We dice 200 mm wafers that are held on tape in steel film frames. We need an open wafer frame cassette to store and carry them between the store, the dicing saw and the wash, 400 a year.

1. Frames: 276 mm over the flats, 296 mm across the round rim, 1.2 mm thick, 0.21 kg each with its wafer. Only the outer 10 mm of a frame may be touched. The room across the flats must be 277 to 278.5 mm.
2. Thirteen frames at 13 mm pitch, the lowest 13 mm above the saw's lift table. The saw's gripper draws each frame out at the front and returns it, with nobody there to help.
3. The table's guide blocks take a flat base 286 mm wide and 276 mm deep, within 1 mm. Two table features need 15 mm clear passages, 120 mm apart, 27 mm ahead of the middle.
4. A frame pushed home sits centred front to back within 1 mm and doesn't stand out at the rear.
5. One person carries it with one hand. It weighs at most 7 kg full, and whatever it is lifted by holds twice that weight with no lasting bend.
6. It stacks three high, full, without sliding or turning, and finds its place when set down by hand. Each is at most 220 mm high overall in store.
7. The operator can see which levels are filled, and can see the top wafer from above. Falling dust must not reach that wafer.
8. Clean-room air at 15 to 40 °C. Frames come back damp with deionised water, and the cassette is washed with mild detergent. No rust, no shedding, no static charge.
9. Works cost under 400 euros, with at most 5,000 euros of tooling for this model. The maker is a precision machine shop that works in small batches, with one fitter and hand tools.

**Design reasoning**

**Loads and the space I have**

Thirteen frames weigh 13 × 0.21 = 2.7 kg, which leaves 4.3 kg for the cassette. Twice the 7 kg limit is 2 × 7 × 9.81 = 137 N, so I design the lifting gear for 150 N. Two full cassettes on a third press on it with about 120 N. One frame weighs only 2 N, so the walls are governed by accuracy, wear and machining, not by strength.

The pitch and the table fix most of the body. The lowest ledge is at 13 mm and the highest at 169 mm. With room over the last frame and a top plate, the body comes to 191 mm.

**Two slotted walls between two plates**

I choose two walls screwed between a bottom and a top plate, with front and rear open for the gripper and for washing. Moulded walls would be cheap per piece, but a mould for a 276 × 183 mm wall costs several times the 5,000 euros allowed. An extruded profile gives only straight slots, and the mouths, window and stop would still need milling. So the walls are milled from plate. Stainless steel at these sizes would weigh about 3.25 × 2.9 = 9.4 kg empty, so the material is aluminium 6061-T6, hard anodised against the sliding steel frames.

Each wall is 10 mm thick with slots 6 mm deep and 7 mm high, leaving 6 mm ribs. The slots are wide enough for a cutter to finish both flanks. Their roots are 278 mm apart, which gives a frame 1 mm of play each side. The walls' inner faces are 266 mm apart. A centred frame overlaps each rib by 5 mm, of which 0.5 mm is chamfer, and a frame pushed fully aside still has 3.5 mm of flat under its far edge.

The gripper works unaided, so the mouths must forgive height errors. Over the first 12 mm each slot opens from 7 to 11 mm high, and its root falls back 2 mm.

A 10 mm wide upright window crosses all thirteen slots, so filled levels show from the side. It also interrupts the ribs, and a drooping frame could catch where they start again. Behind the window the flanks and root therefore begin with a shallow ramp.

The wall is symmetrical about its mid-height, so the same milling serves left and right. Only the 2 mm deep outer pockets near the front differ.

**Stopping a round rim**

A bar across the rear would stop the frames, but it adds a piece and obstructs the open end. I let the walls do it. Each slot ends in a 3.5 mm upright groove, behind which the inner face has no slots. The groove's rear edge has a bevel 2 mm deep, tangent to the 296 mm rim at about 25°. The two bevels centre the frame sideways as well as stopping it. They put its centre 0.3 mm ahead of the body's middle, so its rear flat is 0.3 mm inside the body. Water runs down the groove and out through a 3.4 mm hole in the bottom plate.

**Handles that disappear**

A fixed handle needs some 45 mm for fingers and bar. On a 191 mm body that makes 236 mm, over the limit, and it blocks stacking. I use folding loops in a recess in the top plate. A single 6 mm loop is a thin edge in the hand and lets the cassette roll about its pivots. Two loops, pivoted 16 mm apart, lean together about 5° past upright. They give a 12 mm grip and form a triangle that resists rolling. The grips run front to back, so the wrist controls the tilt that could let frames slide out.

The recess is 6.5 mm deep. The legs are 6 mm thick with round ends, which leaves 0.1 mm above them and 0.4 mm below. The top plate is 5 mm thick at its edges and 8 mm across the web, where a 1.5 mm floor under the recess shields the top wafer. With one loop taking 150 N in mid-span, the moment is 150 × 276 / 4 = 10,350 N mm. The section modulus across the pivot holes is about 175 mm³, so the stress is about 60 MPa, against a yield of some 275 MPa. In the loop, the grip sees about 150 × 104 / 4 / 100 = 39 MPa, and the 0.8 mm wall round each eye, taken as a ring, about 60 MPa.

A screw tightened straight onto a leg would lock it. Each leg therefore turns on a flanged bush, which an M3 button screw clamps to the recess wall. At 0.7 N m the screw pulls about 0.7 / (0.2 × 0.003) = 1,170 N. That puts 63 MPa on the flange seat, and lifting adds 24 MPa of bending, so the seat stays closed.

I leave out a stop at upright. A heel inside the 3 mm leg end would be levered at least 55 / 3 = 18 to 1. Instead, a loop tipped right over lies on the other one, where the lever is only 55 / 14.8 = 3.7 to 1.

**Stacking on a clear roof**

Both plates are H-shaped, with cut-outs 190 mm wide and 71 mm deep at front and rear. In the top plate these show the front and rear of the top wafer, and 3 mm strips of antistatic polycarbonate cover them to 118 mm from the middle, past the wafer's edge at 100 mm.

The next cassette rests on these strips where the top plate backs them. Counting only their four ends of 15 × 51 mm, 120 N makes 0.04 MPa. A raised lip round the base would also locate a stack, but it would spoil the flat table seat. I use two tapered pins on a diagonal, which enter 7.5 mm holes in the base above by 6 mm, its full thickness. The holes' lead-in takes 0.8 mm of this and the pins' nose 0.6 mm, so a knock must lift the cassette 4.6 mm to free it. Pins entering by 3.5 mm would let go after 2.1 mm.

**Making and assembling it**

Plates, walls and handles are milled from plate and hard anodised. Covers are routed from sheet, because a laser yellows polycarbonate. Pins and bushes are turned from stainless bar. The 28 screws are bought: four M3 × 20 button heads, and countersunk M3 × 10, M3 × 8 and M2.5 × 6.

The fitter stands the walls in the bottom plate's rebates, in a fixture, and screws them from below. Separately he presses the pins into the top plate, pushes the bushes into the loops, lays these in the recess and drives the pivot screws from inside the loops. The top plate then goes on the walls, and the covers go on last, without threadlocker, which cracks polycarbonate. A gauge frame goes through every slot.

**Against the brief**

1. Frame room: met, 278 mm between the guiding roots; only the lead-ins at the mouth and window are wider. The ribs reach at most 6 mm under a frame.
2. Levels: met by the dimensions, thirteen at 13 mm from 13 mm up. Gripper loading is to be tested.
3. Base: met, 286 × 276 mm with both 15 mm passages, 120 mm apart and 27 mm ahead of the middle.
4. Frame position: to be tested. It is 0.3 mm off centre when the rim touches both bevels, but a frame left 1 mm aside against one bevel stands about 2 mm further forward, so the gripper's push must centre it. If it can't, the stop must bear on the rear flat instead.
5. Mass: met, 3.25 + 2.7 = 6.0 kg. Lifting: met by calculation at 150 N, with a proof pull to follow. Carrying: missed, as nothing holds the frames in when the cassette tilts forward.
6. Height: met, 200 mm over the pins. Stacking is to be tested. A hard side knock may unseat an empty cassette, which could then fall on someone. Against this the pins enter the base above by 6 mm, and before release side knocks on an empty stack must show that they are long enough.
7. View: met for all levels, through the window. Of the top wafer the covers show only the outer 100 − 67 = 33 mm at front and rear; the buyer must be asked whether that is enough, or the web needs a window. Dust falling straight down: met by the covers and the closed recess floor. Dust drifting in at the open ends is to be tested.
8. Heat: met, the frame room grows by 278 × 0.000023 × 20 = 0.13 mm at 40 °C. Rust: met on the coated and stainless faces, except the pins, whose 303 pits more easily and should become 304; the bare aluminium threads round stainless screws are to be tested in the damp. Shedding is to be tested. Static is to be tested too: the threads are masked from the coat, but the screw heads, the loops and the frames bear on the coat, which insulates. The frames need a conducting contact, not in the model yet, and then the resistance must be measured. Strong alkali would attack coat and covers.
9. Cost: not costed. Before release the pieces and work must be priced against 400 euros, and the fixture and gauge against 5,000. Milling without moulds or dies, nearly identical walls and standard screws serve it.

Two more weaknesses remain. Only weight and friction hold the frames, so the cassette must be carried level or tipped back; tilted forward, it can drop steel frames and wafers on the carrier's feet. Before release it needs a retaining bar at the front, closed for carrying and out of the way of gripper and guide blocks on the saw. Still to be worked out are where the bar pivots or is parked, what keeps it shut against the frames' 27 N and a jolt, and the room that the gripper sweeps. The model does not yet have this bar. Also, a loop left lying on the other must be folded back before stacking. A 150 N push on it there loads the lower loop's pivots with about 280 N each. That bends the flange seat with 24 × 280 / 75 = 90 MPa against 63 MPa of clamping, so it opens. The upper loop needs a rest clear of the pivots, which is then to be tested.

design.py (build123d, millimetres) builds the pieces and their assembly, and ends with product, the parts list, where each made piece names the folder of its shop programs. Its other words: bodies: what moves as one, the first standing still; joins: how the copies of a body hold; joints: a tree, each at 0 in the pose drawn; holds_by: the pair that keeps a setting, or hand, or load; stops: copies that meet at the end of a range; order: each copy with the way it comes from, and how far; show: about six seconds of the product at work; carries: the load of its use; yearly: how many are made in a year; spec: the ratings, loads, sizes and flows of such a product.

FILE: design.py
"""8 inch wafer frame cassette with 13 slots. Frames go in at the front (-y)."""
from math import acos, asin, degrees, sin, tan

from build123d import *


WIDTH, DEPTH, HEIGHT = 286, 276, 191
EDGE = 0.5  # chamfer on the edges of walls and plates

# Outline of both plates
EAR_X, WEB_Y, WEB_R = 95, 67, 5
EAR_CHAMFER, CORNER_CHAMFER = 20, 6

# Bottom plate
BASE_T, LEDGE_T = 6, 3  # the walls stand in rebates, on the ledges
REBATE_PLAY = 0.2  # beside each wall, which its countersunk screws centre
LOCATOR_D, LOCATOR_X, LOCATOR_Y = 15, 60, -27
STACK_D, STACK_X, STACK_Y = 7.5, 112, 123  # these take the tapered pins of the cassette below, with 0.3 of play
MOUTH = 1.5  # chamfer on top of these holes
LEAD_IN = 0.8  # chamfer under them, where the pins enter

# Top plate
TOP_T = 5
RECESS_L, RECESS_W, RECESS_R = 176, 116, 5
RECESS_DEPTH = 6.5  # leaves 0.4 under the handles' leg ends
PAN_T, PAN_RIM, PAN_CHAMFER = 8, 3, 2  # the web is thicker round the pivots and under the recess
PAN_L = RECESS_L + 2 * PAN_RIM

# Walls. The slots take the film frame 200: 276 over flats, 296 across, 1.2 thick
FRAME_D, FRAME_AT = 296, -0.3  # a seated frame's centre: its rear flat stays inside the body
WALL_T, WALL_H, WALL_R = 10, HEIGHT - TOP_T - LEDGE_T, 1
SLOTS, PITCH, SLOT_H = 13, 13, 7
ROOT_SPAN = 278  # frame slots 200: 2 over the frame's flats
SKIN = (WIDTH - ROOT_SPAN) / 2
LEAD, FLARE, NOSE_R = 12, 2, 0.8  # each mouth opens by FLARE upward, downward and outward
WINDOW_AT, WINDOW_W, WINDOW_H = -18, 10, 175
RAMP, RAMP_FLARE = 17, 1.8  # second lead-in on flanks and root, from the middle of the window
GROOVE_W, STOP_DEPTH = 3.5, 2  # the groove's rear edge is bevelled: this face stops the frames
STOP_ANGLE = acos((WIDTH - 2 * WALL_T + STOP_DEPTH) / FRAME_D)  # the frame's rim touches the middle of the bevel
STOP_L = STOP_DEPTH / tan(STOP_ANGLE)
STOP_AT = FRAME_AT + FRAME_D / 2 * sin(STOP_ANGLE) - STOP_L / 2
POCKET_DEPTH, POCKET_R, POCKET_H = 2, 5, 164
FRONT_POCKET_AT, FRONT_POCKET_W, NARROW_POCKET_W = -78, 80, 20
REAR_POCKET_AT, REAR_POCKET_W, REAR_POCKET_H = 64, 130, 52

# Screws: thread, tap drill, clearance hole, countersink
M3, M3_CORE, M3_CLEAR, M3_SINK = 3, 2.5, 3.4, 7.2
M25, M25_CORE, M25_CLEAR, M25_SINK = 2.5, 2.05, 2.9, 6.2
HEAD_RATIO = 2.24  # ISO 10642 head over thread
M3_SUNK, M25_SUNK = (M3_SINK - HEAD_RATIO * M3) / 2, (M25_SINK - HEAD_RATIO * M25) / 2  # heads lie this far under the face
SCREW_X, SCREW_PITCH = (WIDTH - WALL_T) / 2, 124
TAP_DEPTH, DRILL_DEPTH = 6, 7.5  # in the walls' edges
COVER_TAP_DEPTH, COVER_DRILL_DEPTH = 4.5, 6  # the holes over the top wafer are blind
TOP_SCREW_L, BASE_SCREW_L, COVER_SCREW_L, PIVOT_SCREW_L = 10, 8, 6, 20
BUTTON_D, BUTTON_H, BUTTON_RIM, BUTTON_TOP_D, BUTTON_R = 5.7, 1.65, 0.35, 2.5, 3  # ISO 7380 M3
SOCKET_AF, SOCKET_DEPTH = 2, 1.1

# Covers
COVER_L, COVER_W, COVER_T, COVER_R = 220, 60, 3, 2
COVER_Y = (RECESS_W + COVER_W) / 2
COVER_HOLES = [(s * x, y) for s in (-1, 1) for x, y in ((100, 20), (100, -16), (50, -25))]

# Handles. Each leg turns on a flanged bush, which a button screw clamps to the recess wall
HANDLE_W, HANDLE_REACH, HANDLE_BAR, HANDLE_T = 114, 56, 10, 6
HANDLE_R, HANDLE_INNER_R, HANDLE_EDGE_R = 8, 5, 1
PIVOT_X, PIVOT_DROP = 8, 3.1
EYE_D, BUSH_D, BUSH_BORE = 4.4, 4.3, 3.1  # running fit with room for the coat
FLANGE_D, FLANGE_T, BUSH_CHAMFER = 6, 0.8, 0.2  # the chamfer clears the mouth of the thread
HEAD_PLAY = 0.4  # the flanges take the legs' side thrust, so that no leg turns a screw
BUSH_L = (RECESS_W - HANDLE_W) / 2 + HANDLE_BAR + HEAD_PLAY
DROOP = degrees(asin((RECESS_DEPTH - PIVOT_DROP - HANDLE_T / 2) / (HANDLE_REACH - HANDLE_EDGE_R)))  # the grip rests on the floor
SWING = round(180 + DROOP - degrees(asin(HANDLE_T / (2 * PIVOT_X))), 1)  # until it lies on the other handle, folded

# Stacking pins. The cassette above lies on the covers, where the top plate backs them
PIN_ENTRY = BASE_T  # through the whole base above, but not into the frames' room
PIN_H, PIN_D, PIN_TOP_D, PIN_NOSE = COVER_T + PIN_ENTRY, 7.5, 6.75, 0.6
COLLAR_D, COLLAR_H = 8.5, 1
SEAT_D, SHANK_D, SHANK_L, PIN_CHAMFER = 6, 6.03, 4.8, 0.4  # knurled press fit

SCREWS = [(s * SCREW_X, k * SCREW_PITCH) for s in (-1, 1) for k in (-1, 0, 1)]
COVER_SCREWS = [(s * x, s * (COVER_Y + y)) for s in (-1, 1) for x, y in COVER_HOLES]
WEB_SCREWS = [(x, y) for x, y in COVER_SCREWS if abs(x) < EAR_X]
EAR_SCREWS = [(x, y) for x, y in COVER_SCREWS if abs(x) > EAR_X]
PINS = [(s * STACK_X, s * STACK_Y) for s in (-1, 1)]
LOCATORS = [(s * LOCATOR_X, LOCATOR_Y) for s in (-1, 1)]
DRAINS = [(s * (ROOT_SPAN - WALL_T + SKIN) / 2, STOP_AT - GROOVE_W / 2) for s in (-1, 1)]  # under the walls' grooves

# Outer pockets: place along the wall, place over its middle, width, height
REAR_POCKETS = [(REAR_POCKET_AT, s * (POCKET_H - REAR_POCKET_H) / 2, REAR_POCKET_W, REAR_POCKET_H) for s in (-1, 1)]
RIGHT_POCKETS = REAR_POCKETS + [(FRONT_POCKET_AT, 0, FRONT_POCKET_W, POCKET_H)]
LEFT_POCKETS = REAR_POCKETS + [
    (FRONT_POCKET_AT + s * (FRONT_POCKET_W - NARROW_POCKET_W) / 2, 0, NARROW_POCKET_W, POCKET_H) for s in (-1, 1)]

ON_FLOOR = (Align.CENTER, Align.CENTER, Align.MIN)
HANGING = (Align.CENTER, Align.CENTER, Align.MAX)


def plate_outline():
    """An H with chamfered ears."""
    with BuildSketch() as outline:
        Rectangle(WIDTH, DEPTH)
        chamfer(outline.vertices(), CORNER_CHAMFER)
        with GridLocations(0, DEPTH, 1, 2):
            RectangleRounded(2 * EAR_X, DEPTH - 2 * WEB_Y, WEB_R, mode=Mode.SUBTRACT)
        chamfer([v for v in outline.vertices() if abs(abs(v.X) - EAR_X) + abs(abs(v.Y) - DEPTH / 2) < 0.01], EAR_CHAMFER)
    return outline.sketch


def slot_flank():
    """One flank of a slot, from the mouth to the groove, about the slot's middle."""
    half = SLOT_H / 2
    return [(-DEPTH / 2, half + FLARE), (-DEPTH / 2 + LEAD, half), (WINDOW_AT - WINDOW_W / 2, half),
            (WINDOW_AT, half + RAMP_FLARE), (WINDOW_AT + RAMP, half), (STOP_AT - GROOVE_W, half)]


def make_wall(pockets):
    """x runs from front to rear, y is the height about the middle, z = 0 is the outer face."""
    front = -DEPTH / 2
    with BuildPart() as slot:
        with BuildSketch(Plane.XY.offset(SKIN - FLARE)):
            Polygon(*[(x, -y) for x, y in slot_flank()], *reversed(slot_flank()), align=None)
            with Locations((front, 0)):
                Rectangle(LEAD, PITCH, align=(Align.MAX, Align.CENTER))
            fillet([v for v in vertices() if abs(v.X - front) < 0.01 and abs(v.Y) < PITCH / 2 - 0.01], NOSE_R)
        extrude(amount=WALL_T)
        with BuildSketch(Plane.XZ):  # the root, which falls away at the mouth and at the window
            Polygon((front, 0), (STOP_AT, 0), (STOP_AT, SKIN), (WINDOW_AT + RAMP, SKIN), (WINDOW_AT, SKIN - RAMP_FLARE),
                    (WINDOW_AT - WINDOW_W / 2, SKIN), (front + LEAD, SKIN), (front, SKIN - FLARE), align=None)
        extrude(amount=PITCH, both=True, mode=Mode.SUBTRACT)
    with BuildPart() as wall:
        with BuildSketch():
            RectangleRounded(DEPTH, WALL_H, WALL_R)
        extrude(amount=WALL_T)
        with GridLocations(0, PITCH, 1, SLOTS):
            add(slot.part, mode=Mode.SUBTRACT)
        with Locations((STOP_AT, 0, SKIN)):
            Box(GROOVE_W, WALL_H, WALL_T, align=(Align.MAX, Align.CENTER, Align.MIN), mode=Mode.SUBTRACT)
        with BuildSketch(), Locations((WINDOW_AT, 0)):
            SlotOverall(WINDOW_H, WINDOW_W, rotation=90)
        extrude(amount=WALL_T, mode=Mode.SUBTRACT)
        with BuildSketch():
            for x, y, w, h in pockets:
                with Locations((x, y)):
                    RectangleRounded(w, h, POCKET_R)
        extrude(amount=POCKET_DEPTH, mode=Mode.SUBTRACT)
        levels = wall.edges().group_by(Axis.Z)
        chamfer(levels[0] + levels[-1], EDGE)
        with BuildSketch(Plane.XZ):  # the frame stop
            Polygon((STOP_AT, WALL_T - STOP_DEPTH), (STOP_AT + STOP_L, WALL_T), (STOP_AT, WALL_T), align=None)
        extrude(amount=WALL_H, both=True, mode=Mode.SUBTRACT)
        for side in (Plane.XZ, Plane.ZX):
            for k in (-1, 0, 1):
                with Locations(Plane((k * SCREW_PITCH, side.z_dir.Y * WALL_H / 2, WALL_T / 2), z_dir=side.z_dir)):
                    Cylinder(M3 / 2, TAP_DEPTH, align=HANGING, mode=Mode.SUBTRACT)
                    Cylinder(M3_CORE / 2, DRILL_DEPTH, align=HANGING, mode=Mode.SUBTRACT)
    return wall.part


def make_left_wall():
    return make_wall(LEFT_POCKETS)


def make_right_wall():
    return make_wall(RIGHT_POCKETS)


def make_bottom_plate():
    with BuildPart() as plate:
        extrude(plate_outline(), BASE_T)
        levels = plate.edges().group_by(Axis.Z)
        chamfer(levels[0] + levels[-1], EDGE)
        with Locations((0, 0, LEDGE_T)), GridLocations(2 * SCREW_X, 0, 2, 1):  # rebates for the walls
            Box(WALL_T + 2 * REBATE_PLAY, DEPTH, BASE_T, align=ON_FLOOR, mode=Mode.SUBTRACT)
        for places, d in ((LOCATORS, LOCATOR_D), (PINS, STACK_D)):
            with Locations([(x, y, BASE_T) for x, y in places]):
                CounterSinkHole(d / 2, d / 2 + MOUTH, counter_sink_angle=90)
            with Locations(places):
                Cone(d / 2 + LEAD_IN, d / 2, LEAD_IN, align=ON_FLOOR, mode=Mode.SUBTRACT)
        with Locations(DRAINS):
            Hole(M3_CLEAR / 2)
        with Locations([Location((x, y, 0), (180, 0, 0)) for x, y in SCREWS]):  # screws from below
            CounterSinkHole(M3_CLEAR / 2, M3_SINK / 2, counter_sink_angle=90)
    return plate.part


def make_top_plate():
    """z = 0 is the top face."""
    with BuildPart() as plate:
        extrude(plate_outline(), -PAN_T)
        with Locations((0, 0, -TOP_T)), GridLocations(WIDTH, 0, 2, 1):
            Box(WIDTH - PAN_L, DEPTH, PAN_T, align=HANGING, mode=Mode.SUBTRACT)
        with BuildSketch(Plane.YZ), Locations((-WEB_Y, -PAN_T), (WEB_Y, -PAN_T)):  # chamfers under the web's edges
            RegularPolygon(PAN_CHAMFER, 4)
        extrude(amount=PAN_L / 2, both=True, mode=Mode.SUBTRACT)
        with BuildSketch():
            RectangleRounded(RECESS_L, RECESS_W, RECESS_R)
        extrude(amount=-RECESS_DEPTH, mode=Mode.SUBTRACT)
        chamfer(plate.edges().group_by(Axis.Z)[-1], EDGE)
        with Locations(SCREWS):
            CounterSinkHole(M3_CLEAR / 2, M3_SINK / 2, counter_sink_angle=90)
        with Locations(EAR_SCREWS):
            Hole(M25 / 2)
        with Locations(WEB_SCREWS):
            Hole(M25 / 2, COVER_TAP_DEPTH)
            Hole(M25_CORE / 2, COVER_DRILL_DEPTH)
        with Locations(PINS):
            CounterSinkHole(SEAT_D / 2, SEAT_D / 2 + EDGE, counter_sink_angle=90)
        with Locations((0, 0, -PIVOT_DROP)), GridLocations(2 * PIVOT_X, 0, 2, 1):
            Cylinder(M3 / 2, DEPTH, rotation=(90, 0, 0), mode=Mode.SUBTRACT)
    return plate.part


def handle_outline():
    """A U about the pivot axis, y."""
    with BuildSketch() as outline:
        with Locations((-HANDLE_T / 2, 0)):
            Rectangle(HANDLE_REACH + HANDLE_T / 2, HANDLE_W, align=(Align.MIN, Align.CENTER))
        fillet(outline.vertices().group_by(Axis.X)[-1], HANDLE_R)
        RectangleRounded(2 * (HANDLE_REACH - HANDLE_BAR), HANDLE_W - 2 * HANDLE_BAR, HANDLE_INNER_R, mode=Mode.SUBTRACT)
    return outline.sketch


def make_handle():
    with BuildPart() as handle:
        extrude(handle_outline(), HANDLE_T / 2, both=True)
        fillet([e for e in handle.edges() if abs(e.center().Z) > 1 and e.center().X > 0], HANDLE_EDGE_R)
        with BuildSketch(Plane.XZ):  # round leg ends
            with Locations((-HANDLE_T / 2, 0)):
                Rectangle(HANDLE_T, 2 * HANDLE_T)
            Circle(HANDLE_T / 2, mode=Mode.SUBTRACT)
            Circle(EYE_D / 2)
        extrude(amount=HANDLE_W, both=True, mode=Mode.SUBTRACT)
    return handle.part


def make_cover():
    with BuildPart() as cover:
        with BuildSketch():
            RectangleRounded(COVER_L, COVER_W, COVER_R)
        extrude(amount=COVER_T)
        with Locations([(x, y, COVER_T) for x, y in COVER_HOLES]):
            CounterSinkHole(M25_CLEAR / 2, M25_SINK / 2, counter_sink_angle=90)
    return cover.part


def make_stacking_pin():
    """z = 0 is the underside of the collar."""
    with BuildPart() as pin:
        with BuildSketch(Plane.XZ):
            Polygon((0, -SHANK_L), (SHANK_D / 2 - PIN_CHAMFER / 2, -SHANK_L), (SHANK_D / 2, 2 * PIN_CHAMFER - SHANK_L),
                    (SHANK_D / 2, 0), (COLLAR_D / 2, 0), (COLLAR_D / 2, COLLAR_H), (PIN_D / 2, COLLAR_H),
                    (PIN_TOP_D / 2, PIN_H - PIN_NOSE), (PIN_TOP_D / 2 - PIN_NOSE, PIN_H), (0, PIN_H), align=None)
        revolve(axis=Axis.Z)
    return pin.part


def make_pivot_bush():
    """z = 0 is the flange's seat."""
    with BuildPart() as bush:
        Cylinder(FLANGE_D / 2, FLANGE_T, align=ON_FLOOR)
        Cylinder(BUSH_D / 2, BUSH_L, align=ON_FLOOR)
        with Locations(Rotation(180, 0, 0)):
            CounterSinkHole(BUSH_BORE / 2, BUSH_BORE / 2 + BUSH_CHAMFER, counter_sink_angle=90)
    return bush.part


def make_pivot_screw():
    """ISO 7380 button head screw. z = 0 is the underside of the head."""
    with BuildPart() as screw:
        with BuildSketch(Plane.XZ):
            with BuildLine():
                side = Polyline((BUTTON_TOP_D / 2, BUTTON_H), (0, BUTTON_H), (0, 0), (BUTTON_D / 2, 0), (BUTTON_D / 2, BUTTON_RIM))
                RadiusArc(side @ 0, side @ 1, BUTTON_R)
            make_face()
        revolve(axis=Axis.Z)
        Cylinder(M3 / 2, PIVOT_SCREW_L, align=HANGING)
        with BuildSketch(Plane.XY.offset(BUTTON_H)):
            RegularPolygon(SOCKET_AF / 2, 6, major_radius=False)
        extrude(amount=-SOCKET_DEPTH, mode=Mode.SUBTRACT)
    return screw.part


def make_screw(d, length):
    """ISO 10642 countersunk socket screw. z = 0 is the top of the head."""
    head = HEAD_RATIO * d / 2
    with BuildPart() as screw:
        Cylinder(d / 2, length, align=HANGING)
        Cone(d / 2, head, head - d / 2, align=HANGING)
        with BuildSketch():
            RegularPolygon(round(1.3 * d) / 4, 6, major_radius=False)
        extrude(amount=-0.44 * d, mode=Mode.SUBTRACT)
    return screw.part


WALL_Z, PIVOT_Z = LEDGE_T + WALL_H / 2, HEIGHT - PIVOT_DROP
PIVOTS = [Plane((s * PIVOT_X, t * RECESS_W / 2, PIVOT_Z), z_dir=(0, -t, 0)).location for s in (-1, 1) for t in (-1, 1)]

if __name__ == "__main__":
    handle, cover, pin = make_handle(), make_cover(), make_stacking_pin()
    bush, pivot_screw = make_pivot_bush(), make_pivot_screw()
    top_screw, base_screw = make_screw(M3, TOP_SCREW_L), make_screw(M3, BASE_SCREW_L)
    cover_screw = make_screw(M25, COVER_SCREW_L)
    assembly = Compound(children=[
        Location((0, 0, 0)) * make_bottom_plate(),  # Bottom plate-1
        Location(Plane((-WIDTH / 2, 0, WALL_Z), (0, 1, 0), (1, 0, 0))) * make_left_wall(),  # Left wall-1
        Location(Plane((WIDTH / 2, 0, WALL_Z), (0, 1, 0), (-1, 0, 0))) * make_right_wall(),  # Right wall-1
        Location((0, 0, HEIGHT)) * make_top_plate(),  # Top plate-1
        Location((-PIVOT_X, 0, PIVOT_Z), (0, -DROOP, 180)) * handle,  # Handle-1
        Location((PIVOT_X, 0, PIVOT_Z), (0, DROOP, 0)) * handle,  # Handle-2
        *[place * bush for place in PIVOTS],  # Pivot bush
        *[place * Location((0, 0, BUSH_L)) * pivot_screw for place in PIVOTS],  # Pivot screw
        Location((0, -COVER_Y, HEIGHT), (0, 0, 180)) * cover,  # Cover-1
        Location((0, COVER_Y, HEIGHT)) * cover,  # Cover-2
        *[Location((x, y, HEIGHT)) * pin for x, y in PINS],  # Stacking pin
        *[Location((x, y, HEIGHT - M3_SUNK)) * top_screw for x, y in SCREWS],  # Top screw
        *[Location((x, y, M3_SUNK), (180, 0, 0)) * base_screw for x, y in SCREWS],  # Base screw
        *[Location((x, y, HEIGHT + COVER_T - M25_SUNK)) * cover_screw for x, y in COVER_SCREWS],  # Cover screw
    ])


def copies(name, count):
    return [f"{name}-{k + 1}" for k in range(count)]


ANODISED = {"material": "aluminium 6061-T6", "finish": "#4a4743 anodised aluminium"}
product = {
    "name": "8 inch wafer frame cassette, 13 slots",
    "yearly": 400,
    "pieces": {
        "Bottom plate": {"folder": "bottom_plate", **ANODISED},
        "Left wall": {"folder": "left_wall", **ANODISED},
        "Right wall": {"folder": "right_wall", **ANODISED},
        "Top plate": {"folder": "top_plate", **ANODISED},
        "Handle": {"folder": "handle", **ANODISED},
        "Cover": {"folder": "cover", "material": "PC ESD", "finish": "clear"},
        "Stacking pin": {"folder": "stacking_pin", "material": "stainless steel 303", "finish": "stainless steel"},
        "Pivot bush": {"folder": "pivot_bush", "material": "stainless steel 17-4PH", "finish": "stainless steel"},
        "Pivot screw": {"bought": f"ISO7380 M3x{PIVOT_SCREW_L}", "material": "stainless steel 304", "finish": "stainless steel"},
        "Top screw": {"bought": f"ISO10642 M3x{TOP_SCREW_L}", "material": "stainless steel 304", "finish": "stainless steel"},
        "Base screw": {"bought": f"ISO10642 M3x{BASE_SCREW_L}", "material": "stainless steel 304", "finish": "stainless steel"},
        "Cover screw": {"bought": f"ISO10642 M2.5x{COVER_SCREW_L}", "material": "stainless steel 304", "finish": "stainless steel"},
    },
    "bodies": {"body": ["Bottom plate-1"], "left handle": ["Handle-1"], "right handle": ["Handle-2"]},
    # Pivot, top and base screws take 0.7 N m; their dry locking patch is not listed as a join
    "joins": [[name, "Top plate-1", "press"] for name in copies("Stacking pin", 2)],
    "joints": [
        {"name": f"{side} swing", "type": "hinge", "on": "body", "moves": f"{side} handle", "at": [s * PIVOT_X, 0, PIVOT_Z],
         "axis": [0, -s, 0], "range": [0, SWING], "holds_by": "hand"} for side, s in (("left", -1), ("right", 1))],
    "stops": [
        {"joint": "left swing", "at": 0, "between": ["Handle-1", "Top plate-1"]},
        {"joint": "right swing", "at": 0, "between": ["Handle-2", "Top plate-1"]},
        {"joint": "left swing", "at": SWING, "between": ["Handle-1", "Handle-2"]},
        {"joint": "right swing", "at": SWING, "between": ["Handle-2", "Handle-1"]},
    ],
    "order": [
        {"put": ["Bottom plate-1"]},
        {"put": ["Left wall-1", "Right wall-1"], "from": [0, 0, 1], "travel": 20},
        {"put": copies("Base screw", 6), "from": [0, 0, -1], "travel": 15},  # with the walls held in a fixture
        {"group": "top", "steps": [
            {"put": ["Top plate-1"]},
            {"put": copies("Stacking pin", 2), "from": [0, 0, 1], "travel": 15},
            *[step for k in (1, 2) for step in (
                {"group": f"loop {k}", "steps": [
                    {"put": [f"Handle-{k}"]},
                    {"put": [f"Pivot bush-{2 * k - 1}"], "from": [0, -1, 0], "travel": 15},
                    {"put": [f"Pivot bush-{2 * k}"], "from": [0, 1, 0], "travel": 15}]},
                {"put": [f"@loop {k}"], "from": [0, 0, 1], "travel": 20})],
            {"put": ["Pivot screw-1", "Pivot screw-3"], "path": [[0, 25, 0], [0, 0, 20]]},
            {"put": ["Pivot screw-2", "Pivot screw-4"], "path": [[0, -25, 0], [0, 0, 20]]},
        ]},
        {"put": ["@top"], "from": [0, 0, 1], "travel": 20},
        {"put": copies("Top screw", 6), "from": [0, 0, 1], "travel": 20},
        {"put": copies("Cover", 2), "from": [0, 0, 1], "travel": 15},
        {"put": copies("Cover screw", 12), "from": [0, 0, 1], "travel": 15},
    ],
    "show": [
        {"move": {"left swing": 90}, "seconds": 1.2},
        {"move": {"right swing": 90}, "seconds": 1.2},
        {"move": {"left swing": 95.5, "right swing": 95.5}, "seconds": 1.6},
        {"move": {"left swing": 0, "right swing": 0}, "seconds": 2},
    ],
    "carries": [
        {"on": ["Left wall-1", "Right wall-1"], "newtons": 27},  # thirteen frames with wafers
        {"on": copies("Cover", 2), "newtons": 120},  # two full cassettes stacked on top, which lie on the covers
    ],
    "spec": {
        "size": [WIDTH, DEPTH, HEIGHT + PIN_H],  # over the pins
        "grams": 3250,
        "wafer": 200,
        "range_c": [15, 40],
        "mates": [
            *[[name, "frame slots 200", [0, 0, WALL_Z - SLOT_H / 2], [0, 0, 1]] for name in ("Left wall-1", "Right wall-1")],
            ["Bottom plate-1", "lift table seat", [0, 0, 0], [0, 0, -1]],
            *[["Bottom plate-1", "stacking hole", [x, y, 0], [0, 0, -1]] for x, y in PINS],
            *[[name, "stacking pin", [x, y, HEIGHT + COVER_T], [0, 0, 1]] for name, (x, y) in zip(copies("Stacking pin", 2), PINS)],
        ],
        # Either loop may take the whole 150 N: on its grip along the legs, and upward on its two pivots
        "loads": [
            *[{"on": name, "newtons": 150, "way": [s, 0, 0], "at": [s * (PIVOT_X + HANDLE_REACH - HANDLE_BAR), 0, PIVOT_Z]}
              for name, s in (("Handle-1", -1), ("Handle-2", 1))],
            *[{"on": name, "newtons": 75, "way": [0, 0, 1], "at": list((place * Location((0, 0, BUSH_L / 2))).position)}
              for name, place in zip(copies("Pivot bush", 4), PIVOTS)],
        ],
    },
}
